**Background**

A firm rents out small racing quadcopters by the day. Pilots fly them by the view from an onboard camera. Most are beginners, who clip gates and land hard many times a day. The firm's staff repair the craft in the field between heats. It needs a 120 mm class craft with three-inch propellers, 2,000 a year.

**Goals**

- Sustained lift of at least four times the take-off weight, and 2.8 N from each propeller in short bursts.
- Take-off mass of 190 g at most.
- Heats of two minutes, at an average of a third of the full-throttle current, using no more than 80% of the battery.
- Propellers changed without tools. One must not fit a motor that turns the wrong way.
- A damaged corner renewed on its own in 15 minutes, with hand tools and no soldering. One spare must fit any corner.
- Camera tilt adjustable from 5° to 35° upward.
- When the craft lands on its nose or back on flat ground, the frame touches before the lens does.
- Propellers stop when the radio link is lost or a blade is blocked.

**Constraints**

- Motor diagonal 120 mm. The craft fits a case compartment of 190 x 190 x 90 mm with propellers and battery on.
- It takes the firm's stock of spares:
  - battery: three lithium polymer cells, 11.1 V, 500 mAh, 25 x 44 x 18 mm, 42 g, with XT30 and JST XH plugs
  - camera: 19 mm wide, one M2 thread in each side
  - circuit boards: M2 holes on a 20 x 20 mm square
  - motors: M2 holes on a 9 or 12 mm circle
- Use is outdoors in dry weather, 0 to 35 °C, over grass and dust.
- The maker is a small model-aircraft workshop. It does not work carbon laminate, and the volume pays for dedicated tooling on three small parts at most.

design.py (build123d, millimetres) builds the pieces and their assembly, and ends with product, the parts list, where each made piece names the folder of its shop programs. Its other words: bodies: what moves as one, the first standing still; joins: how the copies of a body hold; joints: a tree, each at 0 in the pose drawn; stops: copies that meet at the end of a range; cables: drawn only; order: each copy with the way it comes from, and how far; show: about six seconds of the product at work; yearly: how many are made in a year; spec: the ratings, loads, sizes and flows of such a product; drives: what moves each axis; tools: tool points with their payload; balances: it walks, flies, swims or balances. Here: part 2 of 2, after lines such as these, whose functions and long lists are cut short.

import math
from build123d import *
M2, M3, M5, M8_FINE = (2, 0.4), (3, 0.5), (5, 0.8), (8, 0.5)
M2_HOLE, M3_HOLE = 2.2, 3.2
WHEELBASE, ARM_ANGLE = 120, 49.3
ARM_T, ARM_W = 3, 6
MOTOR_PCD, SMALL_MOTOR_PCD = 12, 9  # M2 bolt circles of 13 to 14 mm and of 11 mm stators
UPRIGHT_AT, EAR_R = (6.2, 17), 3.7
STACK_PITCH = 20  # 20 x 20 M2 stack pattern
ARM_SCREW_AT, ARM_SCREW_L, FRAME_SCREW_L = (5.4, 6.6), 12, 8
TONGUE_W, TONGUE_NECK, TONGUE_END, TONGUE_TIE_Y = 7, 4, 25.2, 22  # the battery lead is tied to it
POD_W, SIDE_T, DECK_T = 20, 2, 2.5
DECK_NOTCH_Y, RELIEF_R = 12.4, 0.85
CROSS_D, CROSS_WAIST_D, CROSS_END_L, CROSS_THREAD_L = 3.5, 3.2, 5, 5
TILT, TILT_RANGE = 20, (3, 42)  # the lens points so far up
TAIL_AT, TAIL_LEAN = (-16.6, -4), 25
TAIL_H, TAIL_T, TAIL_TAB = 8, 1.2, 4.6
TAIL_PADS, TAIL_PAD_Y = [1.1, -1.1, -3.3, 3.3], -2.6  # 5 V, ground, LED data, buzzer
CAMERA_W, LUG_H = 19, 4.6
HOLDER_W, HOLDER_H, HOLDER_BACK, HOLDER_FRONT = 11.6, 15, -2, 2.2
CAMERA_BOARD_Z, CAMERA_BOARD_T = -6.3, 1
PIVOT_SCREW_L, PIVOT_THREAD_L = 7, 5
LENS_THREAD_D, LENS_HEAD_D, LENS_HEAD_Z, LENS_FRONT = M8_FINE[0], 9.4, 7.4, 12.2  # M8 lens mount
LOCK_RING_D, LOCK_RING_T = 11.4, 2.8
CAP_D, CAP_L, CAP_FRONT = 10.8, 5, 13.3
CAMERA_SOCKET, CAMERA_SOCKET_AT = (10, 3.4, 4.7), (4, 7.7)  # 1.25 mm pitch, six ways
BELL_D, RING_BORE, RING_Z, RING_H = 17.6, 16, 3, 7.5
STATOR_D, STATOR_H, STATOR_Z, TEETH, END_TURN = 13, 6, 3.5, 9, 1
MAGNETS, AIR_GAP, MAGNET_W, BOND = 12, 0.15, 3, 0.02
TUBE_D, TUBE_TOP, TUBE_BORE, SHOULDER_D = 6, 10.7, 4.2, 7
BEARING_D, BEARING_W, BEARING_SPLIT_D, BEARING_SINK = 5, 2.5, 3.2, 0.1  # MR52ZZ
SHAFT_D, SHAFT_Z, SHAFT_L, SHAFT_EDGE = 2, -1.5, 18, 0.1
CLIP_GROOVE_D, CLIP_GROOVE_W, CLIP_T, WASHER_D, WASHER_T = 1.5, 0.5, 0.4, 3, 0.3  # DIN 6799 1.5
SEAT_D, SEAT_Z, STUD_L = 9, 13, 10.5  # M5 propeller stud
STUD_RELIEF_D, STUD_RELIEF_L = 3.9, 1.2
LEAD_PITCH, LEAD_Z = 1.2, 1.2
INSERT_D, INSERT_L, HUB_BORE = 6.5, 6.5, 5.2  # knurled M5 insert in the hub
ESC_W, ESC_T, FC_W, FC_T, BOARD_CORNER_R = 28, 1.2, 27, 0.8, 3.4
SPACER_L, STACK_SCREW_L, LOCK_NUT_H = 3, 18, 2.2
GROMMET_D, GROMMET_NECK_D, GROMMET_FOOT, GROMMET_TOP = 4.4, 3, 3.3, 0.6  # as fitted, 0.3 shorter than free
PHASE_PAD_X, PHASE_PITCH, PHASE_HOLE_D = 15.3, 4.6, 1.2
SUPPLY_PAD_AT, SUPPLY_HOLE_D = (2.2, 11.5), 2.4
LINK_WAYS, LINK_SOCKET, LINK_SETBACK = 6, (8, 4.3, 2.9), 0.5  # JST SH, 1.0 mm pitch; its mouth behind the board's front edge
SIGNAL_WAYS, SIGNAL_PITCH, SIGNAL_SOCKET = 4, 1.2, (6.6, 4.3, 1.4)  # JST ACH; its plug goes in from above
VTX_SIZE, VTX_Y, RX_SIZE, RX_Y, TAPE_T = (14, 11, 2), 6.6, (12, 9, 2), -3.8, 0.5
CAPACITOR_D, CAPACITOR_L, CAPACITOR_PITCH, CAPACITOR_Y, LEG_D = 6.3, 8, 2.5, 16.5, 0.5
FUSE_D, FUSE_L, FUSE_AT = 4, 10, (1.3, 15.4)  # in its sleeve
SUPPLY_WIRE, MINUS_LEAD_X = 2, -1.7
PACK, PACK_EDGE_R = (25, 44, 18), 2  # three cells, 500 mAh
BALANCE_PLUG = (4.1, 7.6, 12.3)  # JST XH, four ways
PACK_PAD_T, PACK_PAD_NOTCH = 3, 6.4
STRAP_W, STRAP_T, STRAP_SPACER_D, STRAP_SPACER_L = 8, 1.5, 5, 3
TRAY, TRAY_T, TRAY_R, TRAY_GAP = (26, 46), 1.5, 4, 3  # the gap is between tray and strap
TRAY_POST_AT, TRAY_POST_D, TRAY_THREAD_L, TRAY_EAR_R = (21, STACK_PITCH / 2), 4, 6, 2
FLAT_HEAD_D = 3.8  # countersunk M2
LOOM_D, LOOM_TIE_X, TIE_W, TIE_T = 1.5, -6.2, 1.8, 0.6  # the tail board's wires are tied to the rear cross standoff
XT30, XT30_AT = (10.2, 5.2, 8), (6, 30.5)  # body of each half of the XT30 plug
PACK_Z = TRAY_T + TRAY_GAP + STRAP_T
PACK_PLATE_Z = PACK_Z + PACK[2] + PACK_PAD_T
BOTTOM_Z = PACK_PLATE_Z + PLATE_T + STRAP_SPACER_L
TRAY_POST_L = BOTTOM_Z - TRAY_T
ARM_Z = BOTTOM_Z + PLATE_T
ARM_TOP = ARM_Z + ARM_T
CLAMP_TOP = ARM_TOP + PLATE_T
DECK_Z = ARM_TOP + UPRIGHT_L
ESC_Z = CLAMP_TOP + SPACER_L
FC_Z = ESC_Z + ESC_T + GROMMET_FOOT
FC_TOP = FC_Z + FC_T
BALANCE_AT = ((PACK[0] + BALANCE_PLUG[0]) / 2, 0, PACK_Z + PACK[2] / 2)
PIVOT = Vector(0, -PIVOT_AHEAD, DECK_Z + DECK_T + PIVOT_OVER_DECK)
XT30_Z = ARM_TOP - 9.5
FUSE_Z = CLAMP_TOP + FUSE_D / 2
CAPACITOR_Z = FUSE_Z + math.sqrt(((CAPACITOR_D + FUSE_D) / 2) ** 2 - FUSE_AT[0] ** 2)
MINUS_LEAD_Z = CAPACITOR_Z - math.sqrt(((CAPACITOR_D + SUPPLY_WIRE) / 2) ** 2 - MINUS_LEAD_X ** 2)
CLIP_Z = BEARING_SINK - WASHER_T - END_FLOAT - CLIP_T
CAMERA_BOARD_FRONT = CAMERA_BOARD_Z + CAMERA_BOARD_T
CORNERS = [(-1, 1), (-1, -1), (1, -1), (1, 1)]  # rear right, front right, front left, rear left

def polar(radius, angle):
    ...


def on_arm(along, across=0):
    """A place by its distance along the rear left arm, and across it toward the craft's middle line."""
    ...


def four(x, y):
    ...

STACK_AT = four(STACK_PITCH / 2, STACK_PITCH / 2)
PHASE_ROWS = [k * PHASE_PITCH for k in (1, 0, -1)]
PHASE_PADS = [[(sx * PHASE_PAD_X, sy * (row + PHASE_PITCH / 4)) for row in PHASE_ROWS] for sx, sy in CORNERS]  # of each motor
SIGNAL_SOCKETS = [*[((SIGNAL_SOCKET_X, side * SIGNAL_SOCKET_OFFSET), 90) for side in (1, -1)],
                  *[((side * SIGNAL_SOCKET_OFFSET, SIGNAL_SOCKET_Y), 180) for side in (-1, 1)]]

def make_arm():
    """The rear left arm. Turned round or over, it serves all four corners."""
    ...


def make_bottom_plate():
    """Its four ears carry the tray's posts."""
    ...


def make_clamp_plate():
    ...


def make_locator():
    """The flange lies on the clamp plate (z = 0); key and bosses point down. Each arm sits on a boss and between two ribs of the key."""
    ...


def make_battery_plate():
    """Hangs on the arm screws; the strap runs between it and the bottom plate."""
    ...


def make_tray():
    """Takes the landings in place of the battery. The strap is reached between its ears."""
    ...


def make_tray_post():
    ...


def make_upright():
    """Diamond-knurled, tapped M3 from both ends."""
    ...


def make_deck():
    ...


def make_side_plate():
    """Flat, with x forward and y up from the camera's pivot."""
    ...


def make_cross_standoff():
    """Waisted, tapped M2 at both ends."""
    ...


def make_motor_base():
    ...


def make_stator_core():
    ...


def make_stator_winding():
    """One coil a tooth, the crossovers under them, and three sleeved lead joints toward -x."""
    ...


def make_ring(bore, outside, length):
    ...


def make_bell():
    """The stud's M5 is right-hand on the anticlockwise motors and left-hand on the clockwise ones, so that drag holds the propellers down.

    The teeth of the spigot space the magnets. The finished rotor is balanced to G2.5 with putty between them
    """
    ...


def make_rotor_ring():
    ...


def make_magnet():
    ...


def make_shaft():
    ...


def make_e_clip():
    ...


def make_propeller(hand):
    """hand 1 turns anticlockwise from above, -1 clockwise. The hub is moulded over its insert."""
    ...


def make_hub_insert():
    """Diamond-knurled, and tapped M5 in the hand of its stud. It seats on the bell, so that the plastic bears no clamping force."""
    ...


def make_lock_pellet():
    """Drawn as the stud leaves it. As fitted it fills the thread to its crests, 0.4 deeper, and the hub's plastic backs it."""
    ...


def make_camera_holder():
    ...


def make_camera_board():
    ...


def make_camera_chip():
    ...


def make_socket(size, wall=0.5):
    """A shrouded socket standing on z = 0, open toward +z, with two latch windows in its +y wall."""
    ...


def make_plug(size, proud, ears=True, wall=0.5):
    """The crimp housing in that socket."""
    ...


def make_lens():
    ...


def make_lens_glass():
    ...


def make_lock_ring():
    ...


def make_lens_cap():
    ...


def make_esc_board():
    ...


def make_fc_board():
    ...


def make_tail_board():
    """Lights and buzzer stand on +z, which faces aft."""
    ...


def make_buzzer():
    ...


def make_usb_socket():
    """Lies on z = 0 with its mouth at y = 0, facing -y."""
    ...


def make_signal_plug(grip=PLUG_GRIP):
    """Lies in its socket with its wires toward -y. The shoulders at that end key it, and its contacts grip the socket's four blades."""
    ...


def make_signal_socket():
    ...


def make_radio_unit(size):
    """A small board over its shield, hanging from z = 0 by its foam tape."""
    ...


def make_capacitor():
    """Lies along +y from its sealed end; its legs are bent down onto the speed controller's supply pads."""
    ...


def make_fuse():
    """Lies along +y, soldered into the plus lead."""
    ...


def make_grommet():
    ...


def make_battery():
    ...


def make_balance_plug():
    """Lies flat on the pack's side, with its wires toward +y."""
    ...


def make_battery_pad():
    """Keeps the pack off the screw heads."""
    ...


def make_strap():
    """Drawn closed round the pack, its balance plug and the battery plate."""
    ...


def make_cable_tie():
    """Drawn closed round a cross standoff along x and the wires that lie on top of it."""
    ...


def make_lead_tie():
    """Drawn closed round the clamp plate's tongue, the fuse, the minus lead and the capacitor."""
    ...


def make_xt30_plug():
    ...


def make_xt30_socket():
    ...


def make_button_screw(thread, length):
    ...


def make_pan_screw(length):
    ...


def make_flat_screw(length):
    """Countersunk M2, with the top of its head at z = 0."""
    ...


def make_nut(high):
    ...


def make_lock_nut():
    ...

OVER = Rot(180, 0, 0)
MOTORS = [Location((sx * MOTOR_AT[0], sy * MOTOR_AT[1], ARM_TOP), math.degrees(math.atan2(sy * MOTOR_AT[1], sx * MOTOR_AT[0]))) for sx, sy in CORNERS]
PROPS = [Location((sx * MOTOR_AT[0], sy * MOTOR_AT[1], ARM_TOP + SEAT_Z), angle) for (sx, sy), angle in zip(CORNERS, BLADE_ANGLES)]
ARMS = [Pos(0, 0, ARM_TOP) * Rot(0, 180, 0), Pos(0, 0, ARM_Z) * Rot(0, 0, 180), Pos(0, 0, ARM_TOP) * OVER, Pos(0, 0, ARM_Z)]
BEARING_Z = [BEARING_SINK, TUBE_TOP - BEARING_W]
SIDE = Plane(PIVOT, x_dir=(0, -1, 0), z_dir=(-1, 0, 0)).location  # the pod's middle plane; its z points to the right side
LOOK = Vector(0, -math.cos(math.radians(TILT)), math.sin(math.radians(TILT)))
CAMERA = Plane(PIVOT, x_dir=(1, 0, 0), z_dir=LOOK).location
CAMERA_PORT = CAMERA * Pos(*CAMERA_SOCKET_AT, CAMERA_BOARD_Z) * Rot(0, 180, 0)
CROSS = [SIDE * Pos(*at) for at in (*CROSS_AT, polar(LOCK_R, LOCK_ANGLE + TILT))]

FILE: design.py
TAIL = Plane((SIDE * Pos(*TAIL_AT)).position, x_dir=(-1, 0, 0), z_dir=(0, *polar(1, -TAIL_LEAN))).location * Pos(0, 0, -TAIL_T / 2)
LINKS = [Plane((0, LINK_SETBACK + LINK_SOCKET[1] - wide / 2, z + LINK_SOCKET[2] / 2), x_dir=(1, 0, 0), z_dir=(0, -1, 0)).location
         for wide, z in ((ESC_W, ESC_Z + ESC_T), (FC_W, FC_TOP))]
LINK_SIZE, LINK_PROUD, CAMERA_PROUD = (LINK_SOCKET[0], LINK_SOCKET[2], LINK_SOCKET[1]), 2, 0.3
SIGNALS = [Location((*at, FC_TOP), turn) for at, turn in SIGNAL_SOCKETS]
LOOM_TIE = Pos(LOOM_TIE_X, 0, 0) * Pos(CROSS[0].position)
POD_WASHER_T = (POD_W - CAMERA_W) / 2


def outward(place, half):
    """The two ends of a part across the pod, each with z pointing out: right, then left."""
    return [place * Pos(0, 0, half), place * OVER * Pos(0, 0, half)]


if __name__ == "__main__":
    arm, upright, side_plate, cross_standoff = make_arm(), make_upright(), make_side_plate(), make_cross_standoff()
    motor_base, stator_core, stator_winding = make_motor_base(), make_stator_core(), make_stator_winding()
    bell, rotor_ring, magnet, shaft, e_clip = make_bell(), make_rotor_ring(), make_magnet(), make_shaft(), make_e_clip()
    outer_ring, inner_ring = make_ring(BEARING_SPLIT_D + 0.1, BEARING_D, BEARING_W), make_ring(SHAFT_D, BEARING_SPLIT_D, BEARING_W)
    shaft_washer, pivot_washer = make_ring(SHAFT_D + 0.1, WASHER_D, WASHER_T), make_ring(M2_HOLE, 4, POD_WASHER_T)
    propeller_cw, propeller_ccw = make_propeller(-1), make_propeller(1)
    hub_insert, lock_pellet = make_hub_insert(), make_lock_pellet()
    arm_screw, strap_spacer = make_button_screw(M3, ARM_SCREW_L), make_ring(M3_HOLE, STRAP_SPACER_D, STRAP_SPACER_L)
    frame_screw, stack_screw = make_button_screw(M3, FRAME_SCREW_L), make_button_screw(M2, STACK_SCREW_L)
    motor_screw, pod_screw, pivot_screw = make_button_screw(M2, 5), make_button_screw(M2, 6), make_pan_screw(PIVOT_SCREW_L)
    tray_post, tray_screw = make_tray_post(), make_flat_screw(5)
    stack_nut, spacer, grommet = make_lock_nut(), make_nut(SPACER_L), make_grommet()
    signal_socket, signal_plug = make_signal_socket(), make_signal_plug()
    link_socket, link_plug, camera_chip = make_socket(LINK_SIZE), make_plug(LINK_SIZE, LINK_PROUD, ears=False), make_camera_chip()
    assembly = Compound(children=[
        Pos(0, 0, CLAMP_TOP) * make_locator(),  # Locator-1
        Pos(0, 0, ARM_TOP) * make_clamp_plate(),  # Clamp plate-1
        *[place * arm for place in ARMS],  # Arm
        Pos(0, 0, BOTTOM_Z) * make_bottom_plate(),  # Bottom plate-1
        *[Pos(*at, BOTTOM_Z) * OVER * strap_spacer for at in four(*ARM_SCREW_AT)],  # Strap spacer
        Pos(0, 0, PACK_PLATE_Z) * make_battery_plate(),  # Battery plate-1
        *[Pos(*at, PACK_PLATE_Z) * OVER * arm_screw for at in four(*ARM_SCREW_AT)],  # Arm screw
        Pos(0, 0, 0) * make_tray(),  # Tray-1
        *[Pos(*at, TRAY_T) * tray_post for at in four(*TRAY_POST_AT)],  # Tray post
        *[Pos(*at, 0) * OVER * tray_screw for at in four(*TRAY_POST_AT)],  # Tray screw
        *[Pos(*at, ARM_Z) * motor_screw for at in four(*TRAY_POST_AT)],  # Post screw
        *[Pos(*at, FC_TOP + GROMMET_TOP) * stack_screw for at in STACK_AT],  # Stack screw
        *[Pos(*at, CLAMP_TOP) * spacer for at in STACK_AT],  # Spacer
        *[Pos(*at, ARM_TOP) * upright for at in four(*UPRIGHT_AT)[0::2]],  # Upright CW
        *[Pos(*at, ARM_TOP) * upright for at in four(*UPRIGHT_AT)[1::2]],  # Upright CCW
        *[Pos(*at, ARM_Z) * OVER * frame_screw for at in four(*UPRIGHT_AT)],  # Upright screw
        *[Pos(*at, DECK_Z + DECK_T) * frame_screw for at in four(*UPRIGHT_AT)],  # Deck screw
        Pos(0, 0, DECK_Z) * make_deck(),  # Deck-1
        *[SIDE * Pos(0, 0, z) * side_plate for z in (POD_W / 2, -POD_W / 2 - SIDE_T)],  # Side plate
        *[place * cross_standoff for place in CROSS],  # Cross standoff
        *[end * pod_screw for place in CROSS for end in outward(place, POD_W / 2 + SIDE_T)],  # Pod screw
        *[end * pivot_screw for end in outward(SIDE, POD_W / 2 + SIDE_T)],  # Pivot screw
        *[end * pivot_washer for end in outward(SIDE, CAMERA_W / 2)],  # Pivot washer
        CAMERA * make_camera_holder(),  # Camera holder-1
        CAMERA * make_camera_board(),  # Camera board-1
        *[CAMERA * Pos(x, y, CAMERA_BOARD_FRONT) * camera_chip for y in (7.9, 5.2) for x in (-4.8, -3.2, -1.6, 0.6, 2.2, 4.6, 6.2, 7.8)],  # Camera chip
        CAMERA_PORT * make_socket(CAMERA_SOCKET),  # Camera socket-1
        CAMERA_PORT * make_plug(CAMERA_SOCKET, CAMERA_PROUD),  # Camera plug-1
        CAMERA * make_lens(),  # Lens-1
        CAMERA * make_lens_glass(),  # Lens glass-1
        CAMERA * make_lock_ring(),  # Lens lock ring-1
        CAMERA * make_lens_cap(),  # Lens cap-1
        TAIL * make_tail_board(),  # Tail board-1
        TAIL * Pos(0, 0, TAIL_T) * make_buzzer(),  # Buzzer-1
        *[motor * motor_base for motor in MOTORS],  # Motor base
        *[motor * stator_core for motor in MOTORS],  # Stator core
        *[motor * stator_winding for motor in MOTORS],  # Stator winding
        *[motor * Pos(0, 0, z) * outer_ring for motor in MOTORS for z in BEARING_Z],  # Bearing outer ring
        *[motor * Pos(0, 0, z) * inner_ring for motor in MOTORS for z in BEARING_Z],  # Bearing inner ring
        *[motor * shaft for motor in MOTORS],  # Motor shaft
        *[motor * Pos(0, 0, z) * shaft_washer for motor in MOTORS for z in (BEARING_SINK - WASHER_T, TUBE_TOP)],  # Shaft washer
        *[motor * Pos(0, 0, CLIP_Z) * e_clip for motor in MOTORS],  # E-clip
        *[motor * bell for motor in MOTORS[0::2]],  # Bell CW
        *[motor * bell for motor in MOTORS[1::2]],  # Bell CCW
        *[motor * Pos(0, 0, RING_Z) * rotor_ring for motor in MOTORS],  # Rotor ring
        *[motor * Rot(0, 0, k * 360 / MAGNETS) * magnet for motor in MOTORS for k in range(MAGNETS)],  # Magnet
        *[motor * Pos(*polar(MOTOR_PCD / 2, 45 + 90 * k), -ARM_T) * OVER * motor_screw for motor in MOTORS for k in range(4)],  # Motor screw
        *[place * hub_insert for place in PROPS[0::2]],  # Hub insert CW
        *[place * hub_insert for place in PROPS[1::2]],  # Hub insert CCW
        *[place * lock_pellet for place in PROPS],  # Lock pellet
        *[place * propeller_cw for place in PROPS[0::2]],  # Propeller CW
        *[place * propeller_ccw for place in PROPS[1::2]],  # Propeller CCW
        Pos(0, 0, ESC_Z) * make_esc_board(),  # Speed controller-1
        Pos(0, CAPACITOR_Y, CAPACITOR_Z) * make_capacitor(),  # Capacitor-1
        Pos(*FUSE_AT, FUSE_Z) * make_fuse(),  # Fuse-1
        Pos(0, TONGUE_TIE_Y, 0) * make_lead_tie(),  # Lead tie-1
        *[Pos(*at, FC_Z) * grommet for at in STACK_AT],  # Grommet
        Pos(0, 0, FC_Z) * make_fc_board(),  # Flight controller-1
        *[Pos(*at, BOTTOM_Z) * OVER * stack_nut for at in STACK_AT],  # Stack nut
        *[place * link_socket for place in LINKS],  # Link socket
        *[place * link_plug for place in LINKS],  # Link plug
        *[place * signal_socket for place in SIGNALS],  # Signal socket
        *[place * signal_plug for place in SIGNALS],  # Signal plug
        Pos(FC_W / 2 + 0.5, 0, FC_TOP) * Rot(0, 0, 90) * make_usb_socket(),  # USB socket-1
        Pos(0, VTX_Y, DECK_Z) * make_radio_unit(VTX_SIZE),  # Video transmitter-1
        Pos(0, RX_Y, DECK_Z) * make_radio_unit(RX_SIZE),  # Receiver-1
        LOOM_TIE * make_cable_tie(),  # Cable tie-1
        Pos(0, 0, PACK_PLATE_Z - PACK_PAD_T) * make_battery_pad(),  # Battery pad-1
        Pos(0, 0, PACK_Z) * make_battery(),  # Battery-1
        Pos(*BALANCE_AT) * make_balance_plug(),  # Balance plug-1
        Pos(0, 0, 0) * make_strap(),  # Battery strap-1
        Pos(*XT30_AT, XT30_Z) * make_xt30_plug(),  # Supply plug-1
        Pos(*XT30_AT, XT30_Z) * make_xt30_socket(),  # Battery socket-1
    ])


# ---------------------------------------------------------------- product

CARBON, CARBON_BLACK, RED, BLACK = "#24262a plastic", "#24262a anodised", "#b3222c anodised", "black anodised"
ROTORS = ["rear right rotor", "front right rotor", "front left rotor", "rear left rotor"]
HANDS = ["CW-1", "CCW-1", "CW-2", "CCW-2"]
# 3100 KV gives 0.0031 N m an ampere. At the 7.5 A limit a propeller takes 0.022 N m, turns 22,500 rpm and lifts 2.3 N; 9 A speeds it up
RATED_TORQUE, PEAK_TORQUE, TOP_RPM = 0.022, 0.027, 22500
THRUST = 2.8  # newtons, of a propeller at peak current
UP, DOWN, LEFT, RIGHT, FORE, AFT = [0, 0, 1], [0, 0, -1], [1, 0, 0], [-1, 0, 0], [0, -1, 0], [0, 1, 0]


def copies(name, count, first=1):
    return [f"{name}-{k}" for k in range(first, first + count)]


def made(folder, material, finish, **more):
    return {"folder": folder, "material": material, "finish": finish, **more}


def bought(name, material, finish, grams, **more):
    return {"bought": name, "material": material, "finish": finish, "grams": grams, **more}


def thread(size, male, start, end):
    return {"male": male, "d": size[0], "pitch": size[1], "from": list(start), "to": list(end)}


def button(size, length, grams):
    return bought(f"button head socket screw M{size[0]}x{length}, class 10.9, with locking patch", "steel", "blackened steel", grams, threads=[thread(size, True, (0, 0, 0), (0, 0, -length))])


def put(names, way, travel=20, **more):
    return {"put": [names] if isinstance(names, str) else list(names), "from": list(way), "travel": travel, **more}


def xyz(place, *point):
    return [round(v, 2) for v in (place * Pos(*point)).position]


def heading(place, *way):
    return [round(v, 3) for v in (place * Pos(*way)).position - place.position]


CAMERA_UNIT = "micro FPV camera 19 x 19, 1/3 inch, 2.1 mm lens, 5 to 36 V, 0.6 W"
STATOR_UNIT = "wound stator 1306, 9 teeth, 3100 KV, 0.25 ohm, 8 A in the propeller's wash, 12 A peak"
BEARING_UNIT = "ball bearing MR52ZZ 2 x 5 x 2.5"
# On the clockwise rotors stud and hub are cut left-hand, so that drag tightens them; the nylon pellet holds them when the motor brakes
STUD = thread(M5, True, (0, 0, SEAT_Z + STUD_RELIEF_L), (0, 0, SEAT_Z + STUD_L))
HUB = thread(M5, False, (0, 0, 0), (0, 0, INSERT_L))

pieces = {
    "Arm": made("arm", "aluminium 7075-T6", CARBON_BLACK),
    "Bottom plate": made("bottom_plate", "aluminium 7075-T6", CARBON_BLACK),
    "Clamp plate": made("clamp_plate", "aluminium 7075-T6", CARBON_BLACK),
    "Tray": made("tray", "aluminium 7075-T6", CARBON_BLACK),
    "Battery plate": made("battery_plate", "phenolic laminate", CARBON),
    "Deck": made("deck", "phenolic laminate", CARBON),
    "Side plate": made("side_plate", "phenolic laminate", "#34373c plastic"),
    "Locator": made("locator", "aluminium 7075-T6", RED),
    "Upright CW": made("upright_cw", "aluminium 6061-T6", BLACK),  # uprights and bells share the colour of their corner's hand
    "Upright CCW": made("upright_ccw", "aluminium 6061-T6", RED),
    "Cross standoff": made("cross_standoff", "aluminium 6061-T6", "#d0301f anodised"),
    "Motor base": made("motor_base", "aluminium 6061-T6", BLACK),
    "Bell CW": made("bell_cw", "aluminium 7075-T6", BLACK, threads=[{**STUD, "left": True}]),
    "Bell CCW": made("bell_ccw", "aluminium 7075-T6", RED, threads=[STUD]),
    "Rotor ring": made("rotor_ring", "mild steel S235", "blackened steel"),
    "Motor shaft": made("motor_shaft", "stainless steel 420", "stainless steel"),
    "Hub insert CW": made("hub_insert_cw", "aluminium 6061-T6", BLACK, threads=[{**HUB, "left": True}]),  # the colour tells the hands apart at the mould
    "Hub insert CCW": made("hub_insert_ccw", "aluminium 6061-T6", RED, threads=[HUB]),
    "Propeller CW": made("propeller_cw", "PC", "#e8404a plastic"),
    "Propeller CCW": made("propeller_ccw", "PC", "#e8404a plastic"),
    "Battery pad": made("battery_pad", "rubber CR", "black rubber"),
    "Speed controller": made("speed_controller", "FR4", "black plastic"),
    "Flight controller": made("flight_controller", "FR4", "black plastic"),
    "Tail board": made("tail_board", "FR4", "black plastic"),
    "Stator core": bought(STATOR_UNIT, "silicon steel", "dark grey paint", 2.4),
    "Stator winding": bought(STATOR_UNIT, "copper", "copper", 1.9),
    "Magnet": bought("arc magnet NdFeB N48SH 6 x 3 x 1.3, nickel plated", "NdFeB", "nickel", 0.18),
    "Bearing outer ring": bought(BEARING_UNIT, "bearing steel", "steel", 0.13),
    "Bearing inner ring": bought(BEARING_UNIT, "bearing steel", "steel", 0.06),
    "Shaft washer": bought("shim washer 2.1 x 3 x 0.3, brass", "brass", "brass", 0.01),
    "E-clip": {"bought": "DIN6799 1.5"},
    "Lock pellet": bought("nylon thread-locking pellet, 2 mm, for M5; holds 0.14 N m after five fittings", "pa6", "white plastic", 0.004),
    **dict.fromkeys(("Upright screw", "Deck screw"), button(M3, FRAME_SCREW_L, 0.62)),
    "Arm screw": button(M3, ARM_SCREW_L, 0.8),
    "Strap spacer": bought("round spacer M3 x 3, plain, outside 5, aluminium", "aluminium", BLACK, 0.09),
    "Stack screw": button(M2, STACK_SCREW_L, 0.42),
    **dict.fromkeys(("Motor screw", "Post screw"), button(M2, 5, 0.16)),
    "Tray screw": bought("countersunk head socket screw M2x5, class 10.9, with locking patch", "steel", "blackened steel", 0.12,
                         threads=[thread(M2, True, (0, 0, (M2[0] - FLAT_HEAD_D) / 2), (0, 0, -5))]),
    "Tray post": bought(f"round standoff M2 x {TRAY_POST_L:g}, tapped at both ends, outside 4, aluminium", "aluminium", BLACK, 0.92, threads=[
        thread(M2, False, (0, 0, 0), (0, 0, TRAY_THREAD_L)), thread(M2, False, (0, 0, TRAY_POST_L), (0, 0, TRAY_POST_L - TRAY_THREAD_L))]),
    "Pod screw": button(M2, 6, 0.18),
    "Pivot screw": bought(f"pan head screw M2x{PIVOT_SCREW_L}, cross recess", "steel", "nickel", 0.28, threads=[thread(M2, True, (0, 0, 0), (0, 0, -PIVOT_SCREW_L))]),
    "Pivot washer": bought("self-adhesive nylon washer 2.2 x 4 x 0.5", "pa6", "black plastic", 0.01),
    "Stack nut": {"bought": "ISO10511 M2", "finish": "blackened steel"},  # draws the arm root tight against the threaded spacer
    "Spacer": bought("threaded hex spacer M2 x 3, 4 across flats, aluminium", "aluminium", BLACK, 0.09, threads=[thread(M2, False, (0, 0, 0), (0, 0, SPACER_L))]),
    "Grommet": bought("flight controller damping grommet M2 x 5, for a 3 mm hole", "silicone", "black rubber", 0.06),
    "Camera holder": bought(CAMERA_UNIT, "ABS", "#ff8a10 plastic", 0.9, threads=[
        thread(M8_FINE, False, (0, 0, HOLDER_FRONT), (0, 0, HOLDER_BACK + 0.6)),
        *[thread(M2, False, (side * CAMERA_W / 2, 0, 0), (side * (CAMERA_W / 2 - PIVOT_THREAD_L), 0, 0)) for side in (1, -1)]]),
    "Camera board": bought(CAMERA_UNIT, "FR4", "#26284a plastic", 1.6),
    "Camera chip": bought(CAMERA_UNIT, "ceramic", "tin", 0.005),
    "Camera socket": bought(CAMERA_UNIT, "pa6", "white plastic", 0.2),
    "Lens": bought(CAMERA_UNIT, "aluminium and glass", "black plastic", 1.8, threads=[thread(M8_FINE, True, (0, 0, HOLDER_BACK + 0.8), (0, 0, LENS_HEAD_Z - 0.7))]),
    "Lens glass": bought(CAMERA_UNIT, "glass", "clear", 0.1),
    "Lens lock ring": bought(CAMERA_UNIT, "aluminium", BLACK, 0.2, threads=[thread(M8_FINE, False, (0, 0, HOLDER_FRONT), (0, 0, HOLDER_FRONT + LOCK_RING_T))]),
    "Lens cap": bought("push-on lens cap for an M8 lens", "TPE", "#22252e plastic", 0.2),
    "Camera plug": bought("crimp plug, 1.25 mm pitch, 6 ways", "pa6", "white plastic", 0.1),
    "Buzzer": bought("active magnetic buzzer 9 x 4.2, 5 V 30 mA", "PBT", "#22252e plastic", 0.6),
    "Link socket": bought("JST SH socket SM06B-SRSS-TB, 6 ways, 1 A", "pa6", "#d8d2c0 plastic", 0.15),
    "Link plug": bought("JST SH plug SHR-06V-S, 6 ways, 1 A", "pa6", "#d8d2c0 plastic", 0.08),
    "Signal socket": bought("JST ACH socket BM04B-ACHSS, 4 ways, 2 A", "pa6", "black plastic", 0.04),
    "Signal plug": bought("JST ACH plug ACHR-04V, 4 ways, 2 A", "pa6", "black plastic", 0.04),
    "USB socket": bought("USB micro-B socket, surface mount", "steel", "nickel", 0.25),
    "Capacitor": bought("polymer capacitor 220 uF 25 V, low ESR, 6.3 x 8", "aluminium", "black plastic", 0.5),
    "Fuse": bought("fuse 40 A 72 V, 10 x 3.1 x 3.1, in shrink sleeve", "ceramic", "black plastic", 0.4),
    "Video transmitter": bought("nano video transmitter 5.8 GHz, pit mode to 200 mW, serial control, 5 V 1.3 W, with foam tape", "FR4", "#303338 plastic", 1.3),
    "Receiver": bought("nano radio receiver 2.4 GHz, bound over its serial line, 5 V 0.3 W, with foam tape", "FR4", "#303338 plastic", 0.7),
    **dict.fromkeys(("Cable tie", "Lead tie"), bought("nylon cable tie 1.8 x 70", "pa6", "black plastic", 0.05)),
    "Battery": bought("lithium polymer flight pack 3S 11.1 V 500 mAh 100C", "lithium polymer in shrink sleeve", "#1c1d20 plastic", 42),
    "Balance plug": bought("JST XH plug XHP-4, 4 ways, on the pack's balance lead", "pa6", "white plastic", 0.4),
    "Battery strap": bought("hook and loop battery strap 8 x 150", "fabric", "black fabric", 1),
    "Supply plug": bought("XT30 plug, 30 A, 60 A peak", "pa6", "black plastic", 0.8),
    "Battery socket": bought("XT30 socket, 30 A, 60 A peak", "pa6", "black plastic", 0.8),
}

CAMERA_PARTS = ["Camera holder-1", "Camera board-1", *copies("Camera chip", 16), "Camera socket-1", "Lens-1", "Lens glass-1", "Lens lock ring-1"]
FC_SOCKETS = ["Link socket-2", "USB socket-1", *copies("Signal socket", 4)]
# The lock standoff is not fixed to the camera: it lies in the corner between lens and holder, and goes with them once its screws are slack
bodies = {"frame": ["Locator-1"],
          "camera": [*CAMERA_PARTS, "Camera plug-1", *copies("Pivot screw", 2), *copies("Pivot washer", 2), "Cross standoff-3", "Pod screw-5", "Pod screw-6"],
          "lens cap": ["Lens cap-1"]}
tilt_range = [limit - TILT for limit in TILT_RANGE]
joints = [{"name": "camera tilt", "type": "hinge", "on": "frame", "moves": "camera", "at": list(PIVOT), "axis": RIGHT, "range": tilt_range,
           "holds_by": ["Pivot screw-1", "Side plate-1"]},
          {"name": "lens cap", "type": "slide", "on": "camera", "moves": "lens cap", "at": xyz(CAMERA, 0, 0, CAP_FRONT), "axis": list(LOOK), "range": [0, 15],
           "loose": True}]
joins = [
    ["Buzzer-1", "Tail board-1", "solder"], ["Capacitor-1", "Speed controller-1", "solder"], ["Link socket-1", "Speed controller-1", "solder"],
    *[[socket, "Flight controller-1", "solder"] for socket in FC_SOCKETS],
    *[[part, "Camera board-1", "solder"] for part in ("Camera socket-1", *copies("Camera chip", 16))], ["Lens glass-1", "Lens-1", "glue"],
    ["Camera board-1", "Camera holder-1", "glue"],
    # Plugs hold by the springs of their contacts and come out by hand
    ["Link plug-1", "Link socket-1", "press"], ["Link plug-2", "Link socket-2", "press"], ["Camera plug-1", "Camera socket-1", "press"],
    ["Battery socket-1", "Supply plug-1", "press"], *[[f"Signal plug-{k}", f"Signal socket-{k}", "press"] for k in range(1, 5)],
    # Foam tape, and the self-adhesive backs of pad and washers
    ["Video transmitter-1", "Deck-1", "glue"], ["Receiver-1", "Deck-1", "glue"], ["Battery pad-1", "Battery plate-1", "glue"],
    *[[washer, "Camera holder-1", "glue"] for washer in copies("Pivot washer", 2)],
    *[["Battery strap-1", part, "tie"] for part in ("Battery-1", "Balance plug-1", "Battery plate-1")],  # it closes by hook and loop
    ["Cable tie-1", "Cross standoff-1", "tie"], *[["Lead tie-1", part, "tie"] for part in ("Clamp plate-1", "Fuse-1", "Capacitor-1")],
]
drives, motor_groups, motor_steps = [], [], []
for k, (rotor, hand, motor) in enumerate(zip(ROTORS, HANDS, MOTORS)):
    base, core, winding, spindle, ring, clip, pellet = (f"{name}-{k + 1}" for name in (
        "Motor base", "Stator core", "Stator winding", "Motor shaft", "Rotor ring", "E-clip", "Lock pellet"))
    outers, inners, washers = (copies(name, 2, 2 * k + 1) for name in ("Bearing outer ring", "Bearing inner ring", "Shaft washer"))
    magnets = copies("Magnet", MAGNETS, MAGNETS * k + 1)
    cup, insert, propeller = (f"{name} {hand}" for name in ("Bell", "Hub insert", "Propeller"))
    bodies[rotor] = [cup, ring, spindle, clip, *magnets, *inners, *washers, insert, pellet, propeller]
    joints.append({"name": rotor, "type": "hinge", "on": "frame", "moves": rotor, "at": xyz(motor, 0, 0, STATOR_Z), "axis": UP if k % 2 else DOWN})
    drives.append({"joint": rotor, "by": [core, ring], "rated": RATED_TORQUE, "peak": PEAK_TORQUE, "speed": TOP_RPM * 6, "brake": False})
    joins += [[core, base, "glue"], *[[m, ring, "glue"] for m in magnets], [pellet, insert, "press"], [propeller, insert, "overmould"]]
    joins += [[spindle, cup, "press"], [ring, cup, "press"], *[[o, base, "press"] for o in outers]]  # pressed and bonded with retaining compound
    joins += [[i, spindle, "press"] for i in inners]  # the shaft slides through the inner rings, which their balls hold
    motor_groups += [
        {"group": f"bell {k + 1}", "steps": [{"put": [cup]}, put(spindle, DOWN), put(ring, DOWN), put(magnets, DOWN), put(washers[1], DOWN)]},
        {"group": f"motor {k + 1}", "steps": [{"put": [base]}, put([outers[0], inners[0]], DOWN), put([outers[1], inners[1]], UP), put([core, winding], UP),
                                              put(f"@bell {k + 1}", UP), put(washers[0], DOWN), put(clip, heading(motor, -1, 0, 0))]},
        {"group": f"propeller {k + 1}", "steps": [{"put": [insert]}, put(pellet, heading(PROPS[k], 1, 0, 0)), put(propeller, UP)]}]  # they come from the mould as one
    motor_steps += [put(f"@motor {k + 1}", UP), put(copies("Motor screw", 4, 4 * k + 1), DOWN)]

order = [
    *motor_groups,
    {"group": "flight controller", "steps": [{"put": ["Flight controller-1"]}, put(FC_SOCKETS, UP), put(copies("Grommet", 4), DOWN)]},
    # The stack is built on the bench with its battery lead. The spacers are run up the screws until the grommets are squeezed
    {"group": "stack", "steps": [{"put": ["Speed controller-1"]}, put("Link socket-1", UP), put("Capacitor-1", UP), put("Fuse-1", DOWN), put("Supply plug-1", AFT),
                                 put("@flight controller", UP), put(copies("Stack screw", 4), UP, 25), put(copies("Spacer", 4), DOWN), put(copies("Link plug", 2), FORE)]},
    {"group": "tail", "steps": [{"put": ["Tail board-1"]}, put("Buzzer-1", heading(TAIL, 0, 0, 1))]},
    {"group": "tray", "steps": [{"put": ["Tray-1"]}, put(copies("Tray post", 4), UP), put(copies("Tray screw", 4), DOWN)]},
    {"group": "camera", "steps": [{"put": CAMERA_PARTS}, put("Pivot washer-1", RIGHT), put("Pivot washer-2", LEFT)]},
    {"group": "deck", "steps": [{"put": ["Deck-1"]}, put(["Video transmitter-1", "Receiver-1"], DOWN), put([*copies("Upright CW", 2), *copies("Upright CCW", 2)], DOWN), put(copies("Deck screw", 4), UP)]},
    # The pod is built lying on its left side plate, so that each part stands on it
    {"group": "pod", "steps": [{"put": ["Side plate-2"]}, put(copies("Cross standoff", 3), RIGHT, 30), put(["Pod screw-2", "Pod screw-4", "Pod screw-6"], LEFT),
                               put("@deck", RIGHT, 30), put("@tail", RIGHT, 30), put("@camera", RIGHT, 30), put("Pivot screw-2", LEFT), put("Side plate-1", RIGHT, 10),
                               put(["Pod screw-1", "Pod screw-3", "Pod screw-5", "Pivot screw-1"], RIGHT)]},
    {"put": ["Locator-1"]}, put("Clamp plate-1", DOWN), *[put(name, DOWN) for name in copies("Arm", 4)], put("Bottom plate-1", DOWN),
    put("@stack", UP, 30), put(copies("Stack nut", 4), DOWN), {"put": ["Lead tie-1"], "in_place": "tied"},
    put(copies("Strap spacer", 4), DOWN), put("Battery plate-1", DOWN), put(copies("Arm screw", 4), DOWN), put("Battery pad-1", DOWN),
    *motor_steps,  # each motor's leads go up through their pads and are soldered from above
    put(copies("Signal plug", 4), UP, 5), put("@pod", UP), put(copies("Upright screw", 4), DOWN), put("Camera plug-1", -LOOK, 6),
    put("Lens cap-1", LOOK), {"put": ["Cable tie-1"], "in_place": "tied"},
    put("@tray", DOWN), put(copies("Post screw", 4), UP),  # for repairs the tray comes off by these, with its posts
    *[put(f"@propeller {k + 1}", UP) for k in range(len(ROTORS))],  # screwed home by hand, through the lock
    put("Battery-1", AFT), put("Balance plug-1", LEFT), {"put": ["Battery strap-1"], "in_place": "wound"}, put("Battery socket-1", DOWN),
]

# Rails and what hangs on them:
#   11.1 V, 30 A at full throttle, 36 A peak: battery, XT30 plug (the isolator), two 18 AWG leads, speed controller with its capacitor.
#     A shunt there lets the channels hold the total to 30 A, and to 36 A for two seconds in any ten; the 40 A fuse in the plus lead is for short circuits only.
#     The flight controller measures this rail, and warns by buzzer and video before the cells run flat. The charger guards each cell by the balance lead.
#     Each motor: one channel of the speed controller, 7.5 A and 9 A peak, by three thin-walled 24 AWG leads. No brake or encoder:
#     the channel reads the idle phase, slows the rotor through its bridges, and lets go at once when the rotor is blocked.
#     Gate drivers: 12 mA. Flight controller: 0.5 A, by a 1 A fuse on the speed controller and the six-way link, which also takes the four throttle signals down.
#   3.3 V, 25 mA: regulator on the speed controller, for its four processors and the shunt's amplifier.
#   5 V, 0.8 A: converter on the flight controller, and a keyed plug for each unit. Camera 0.12 A and its video, three wires.
#     Video transmitter 0.26 A with video and the line that sets its channel and power, four wires.
#     Receiver 0.06 A and its serial line, four wires. Tail board 0.2 A with LED data and the switched buzzer line, four wires.
#   3.3 V, 0.15 A: regulator on the flight controller, for its processor, gyroscope and video overlay.
#     The 5 V rail and USB feed it by a diode each, so that USB alone leaves the 5 V and 11.1 V rails dead.
#   Stop: the radio's arming switch, or the loss of its signal, ends the throttle signals, and the channels let go of all phases.
BLACK_WIRE, RED_WIRE, YELLOW_WIRE = "black rubber", "#b01c1c rubber", "#c9a820 rubber"
MOTOR_WIRE, SIGNAL_WIRE, AERIAL_WIRE, BALANCE_WIRE, BEND = 1.1, 0.6, 1, 1, 3.5


def wire(d, finish, *stops):
    """Stops are (place, direction) on the frame, or (place, direction, body)."""
    return {"d": d, "finish": finish, "through": [[(*body, "frame")[0], [round(v, 2) for v in at], [round(v, 3) for v in Vector(*way).normalized()]]
                                                  for at, way, *body in stops]}


def bent(d, *corners):
    """The stops of a wire that runs straight from corner to corner, and round each at a radius of BEND diameters."""
    points = [Vector(corner) for corner in corners]
    ways = [(b - a).normalized() for a, b in zip(points, points[1:])]
    stops = [(points[0], ways[0])]
    for at, u, v in zip(points[1:], ways, ways[1:]):
        half, radius = math.radians(u.get_angle(v)) / 2, BEND * d
        middle = (at + (v - u) * radius * math.tan(half / 2) / (2 * math.cos(half)), u + v)
        stops += [(at - u * radius * math.tan(half), u), *[middle] * (half > 0.3), (at + v * radius * math.tan(half), v)]
    stops.append((points[-1], ways[-1]))
    return [stop for stop, after in zip(stops, stops[1:]) if (after[0] - stop[0]).length > 0.4] + stops[-1:]


cables = []
low = ARM_TOP + MOTOR_WIRE / 2 + 0.05
for (sx, sy), pads in zip(CORNERS, PHASE_PADS):  # on the way to their pads the rear motors' leads pass inside the others, the front motors' outside
    for k, (x, y) in enumerate(pads):
        across, lane = (k - 1) * sy * LEAD_PITCH, PHASE_PAD_X - sy * k * LEAD_PITCH
        run = [*[(*on_arm(along, across), z) for along, z in ((WHEELBASE / 2 - 5.2, ARM_TOP + LEAD_Z), (52, ARM_TOP + LEAD_Z), (48, low), (27.5, low))],
               (PHASE_PAD_X + LEAD_PITCH - across, 12, low), *[(lane, row + 2, low) for row in PHASE_ROWS[:k]], (sx * x, sy * y, low), (sx * x, sy * y, ESC_Z + ESC_T)]
        cables.append(wire(MOTOR_WIRE, BLACK_WIRE, *bent(MOTOR_WIRE, *[(sx * u, sy * v, w) for u, v, w in run])))
poles = [(XT30_AT[0] + side * 2.5, XT30_AT[1]) for side in (1, -1)]
supply_pads = [((side * SUPPLY_PAD_AT[0], SUPPLY_PAD_AT[1], ESC_Z - SUPPLY_WIRE / 2), FORE) for side in (1, -1)]
for pole, colour in zip(poles, (RED_WIRE, BLACK_WIRE)):  # the pack's own leads
    cables.append(wire(SUPPLY_WIRE, colour, ((pole[0], PACK[1] / 2, PACK_Z + SUPPLY_WIRE), AFT), ((*pole, XT30_Z - XT30[2]), UP)))

cables += [wire(SUPPLY_WIRE, RED_WIRE, ((*poles[0], XT30_Z + XT30[2]), UP), ((FUSE_AT[0], FUSE_AT[1] + FUSE_L, FUSE_Z), FORE)),
           wire(SUPPLY_WIRE, RED_WIRE, ((*FUSE_AT, FUSE_Z), FORE), supply_pads[0]),
           wire(SUPPLY_WIRE, BLACK_WIRE, ((*poles[1], XT30_Z + XT30[2]), UP), *[((MINUS_LEAD_X, y, MINUS_LEAD_Z), FORE) for y in (TONGUE_END, TONGUE_TIE_Y - TIE_W)],
                ((MINUS_LEAD_X, ESC_W / 2, ESC_Z - SUPPLY_WIRE / 2), FORE), supply_pads[1])]
for k, colour in enumerate([RED_WIRE, *[BLACK_WIRE] * (LINK_WAYS - 1)]):
    ends = [xyz(place, k - (LINK_WAYS - 1) / 2, 0, LINK_SIZE[2] + LINK_PROUD) for place in LINKS]
    cables.append(wire(SIGNAL_WIRE, colour, *bent(SIGNAL_WIRE, ends[0], *[(x, ends[0][1] - 2.1, z) for x, _, z in ends], ends[1])))
for k in range(4):
    x, y, z = BALANCE_AT[0], PACK[1] / 2, BALANCE_AT[2] + (k - 1.5) * 2.5
    cables.append(wire(BALANCE_WIRE, BLACK_WIRE if k else RED_WIRE,
                       *bent(BALANCE_WIRE, (x - 7, y, z), (x - 7, y + 4, z), (x, y + 4, z), (x, BALANCE_PLUG[1] / 2, z))))


def from_plug(socket, way, out):
    """The place at which a wire leaves a signal plug, and one so far out. Way 0 is 5 V and way 1 ground in all of them."""
    return [xyz(socket, (way - (SIGNAL_WAYS - 1) / 2) * SIGNAL_PITCH, -SIGNAL_SOCKET[1] / 2 - far, 0.9) for far in (0, out)]


COLOURS, RIBBON = [RED_WIRE, BLACK_WIRE, BLACK_WIRE, BLACK_WIRE], 0.65
radio_z, under_radio = DECK_Z - TAPE_T - 0.8 - SIGNAL_WIRE / 2, FC_TOP + SIGNAL_SOCKET[2] + 0.6
# The wires of the radio units and of the tail board lie in loops, so that the pod lifts 20 mm with its plugs in
for socket, (wide, *_), y in zip(SIGNALS, (VTX_SIZE, RX_SIZE), (VTX_Y, RX_Y)):
    for k, colour in enumerate(COLOURS):
        far, half = 8 - k * RIBBON, 4.05 - k * RIBBON
        loop = [(u, y + v, under_radio) for u, v in ((-4, -half), (far, -half), (far, half), (1.6 - wide / 2, half))]
        cables.append(wire(SIGNAL_WIRE, colour, *bent(SIGNAL_WIRE, *from_plug(socket, k, 0.9), *loop, (0.3 - wide / 2, y + half, radio_z))))
loom, deck_top, notch_y = LOOM_TIE.position + (0, 0, (CROSS_D + LOOM_D) / 2), DECK_Z + DECK_T, DECK_NOTCH_Y + 2.6
for k, (colour, (u, v)) in enumerate(zip(COLOURS, four(RIBBON / 2, RIBBON / 2)[::-1])):  # they are tied before their pads
    loop = [(-1.1, notch_y, DECK_Z - 0.8), (-1.1, notch_y, deck_top + 1), (0, 11, deck_top + 0.8), (7.5, 11, deck_top + 0.8), (7.5, 8.4, loom.Z + 0.3),
            (2, loom.Y, loom.Z), (-9, loom.Y, loom.Z), (-9, 9.3, loom.Z + 2.8)]
    ends = [xyz(TAIL, TAIL_PADS[k] + before, TAIL_PAD_Y, -SIGNAL_WIRE / 2 - off) for before, off in ((2.2, 0.9), (0, 0))]
    cables.append(wire(SIGNAL_WIRE, colour, *bent(SIGNAL_WIRE, *from_plug(SIGNALS[2], k, 2.2), *[Vector(at) + (u, v, 2 * u * v / RIBBON) for at in loop], *ends)))
for k, colour in enumerate([RED_WIRE, BLACK_WIRE, YELLOW_WIRE]):  # the camera's lead has a plug at each end
    x, rise = CAMERA_SOCKET_AT[0] - (k + 0.5) * 1.25, 1.8 - k * RIBBON
    ends = [xyz(CAMERA, x, CAMERA_SOCKET_AT[1], CAMERA_BOARD_Z - CAMERA_SOCKET[2] - CAMERA_PROUD - out) for out in (3.2, 0)]
    *run, end = bent(SIGNAL_WIRE, *from_plug(SIGNALS[3], k, 2.2), (rise, notch_y, DECK_Z - 0.8), (rise, notch_y, deck_top + 2), (x, 7.4, deck_top + 5.6), *ends)
    cables.append(wire(SIGNAL_WIRE, colour, *run[:-3], *[(*stop, "camera") for stop in (*run[-3:], end)]))
aerial_z = DECK_Z - TAPE_T - 0.8 - AERIAL_WIRE / 2
cables.append(wire(AERIAL_WIRE, BLACK_WIRE, ((VTX_SIZE[0] / 2 - 1, 5.6, aerial_z), LEFT), ((12, 5.4, DECK_Z - 3.6), (1, -0.2, -0.3)),
                   ((18, -2, ARM_TOP + 8), (0.3, -1, -0.35)), ((28, -24, ARM_TOP + 4), (0.55, -1, 0))))
for k in (0, 1):  # the receiver's two aerials
    cables.append(wire(AERIAL_WIRE, BLACK_WIRE, ((-5.3, RX_Y - 3.6 + 1.3 * k, aerial_z), (-0.5, -0.6, 0)), ((-8.2 - 0.9 * k, -12.8 + 0.5 * k, DECK_Z - 1.3), (-0.6, -1, -0.2)),
                       ((-13 - 1.6 * k, -19.5, ARM_TOP + 7), (-0.25, -1, -0.7)), ((-14.3 - 2.3 * k, -32 + 3 * k, ARM_TOP + 3), (-0.05, -1, 0))))

product = {
    "name": "120 mm FPV racing quadcopter",
    "yearly": 2000,
    "pieces": pieces,
    "bodies": bodies,
    "joins": joins,
    "joints": joints,
    "stops": [{"joint": "camera tilt", "at": end, "between": ["Pod screw-5", "Side plate-1"]} for end in tilt_range],
    "drives": drives,
    "tools": [{"on": "Lens-1", "at": xyz(CAMERA, 0, 0, LENS_FRONT), "payload_kg": 0}],
    "balances": True,
    "cables": cables,
    "order": order,
    "show": [{"move": {"lens cap": 15}, "seconds": 0.6}, {"move": {"camera tilt": tilt_range[1]}, "seconds": 0.9},
             {"move": {rotor: 720 for rotor in ROTORS}, "seconds": 1.5}, {"move": {rotor: 5400 for rotor in ROTORS}, "seconds": 3, "steady": True}],
    "spec": {"grams": 183, "volts": 11.1, "mates": [["Clamp plate-1", f"holes {STACK_PITCH}"], ["Motor base-1", f"PCD {MOTOR_PCD}"]],
             "loads": [{"on": "Bell CW-1", "newtons": THRUST, "way": UP}]},
}
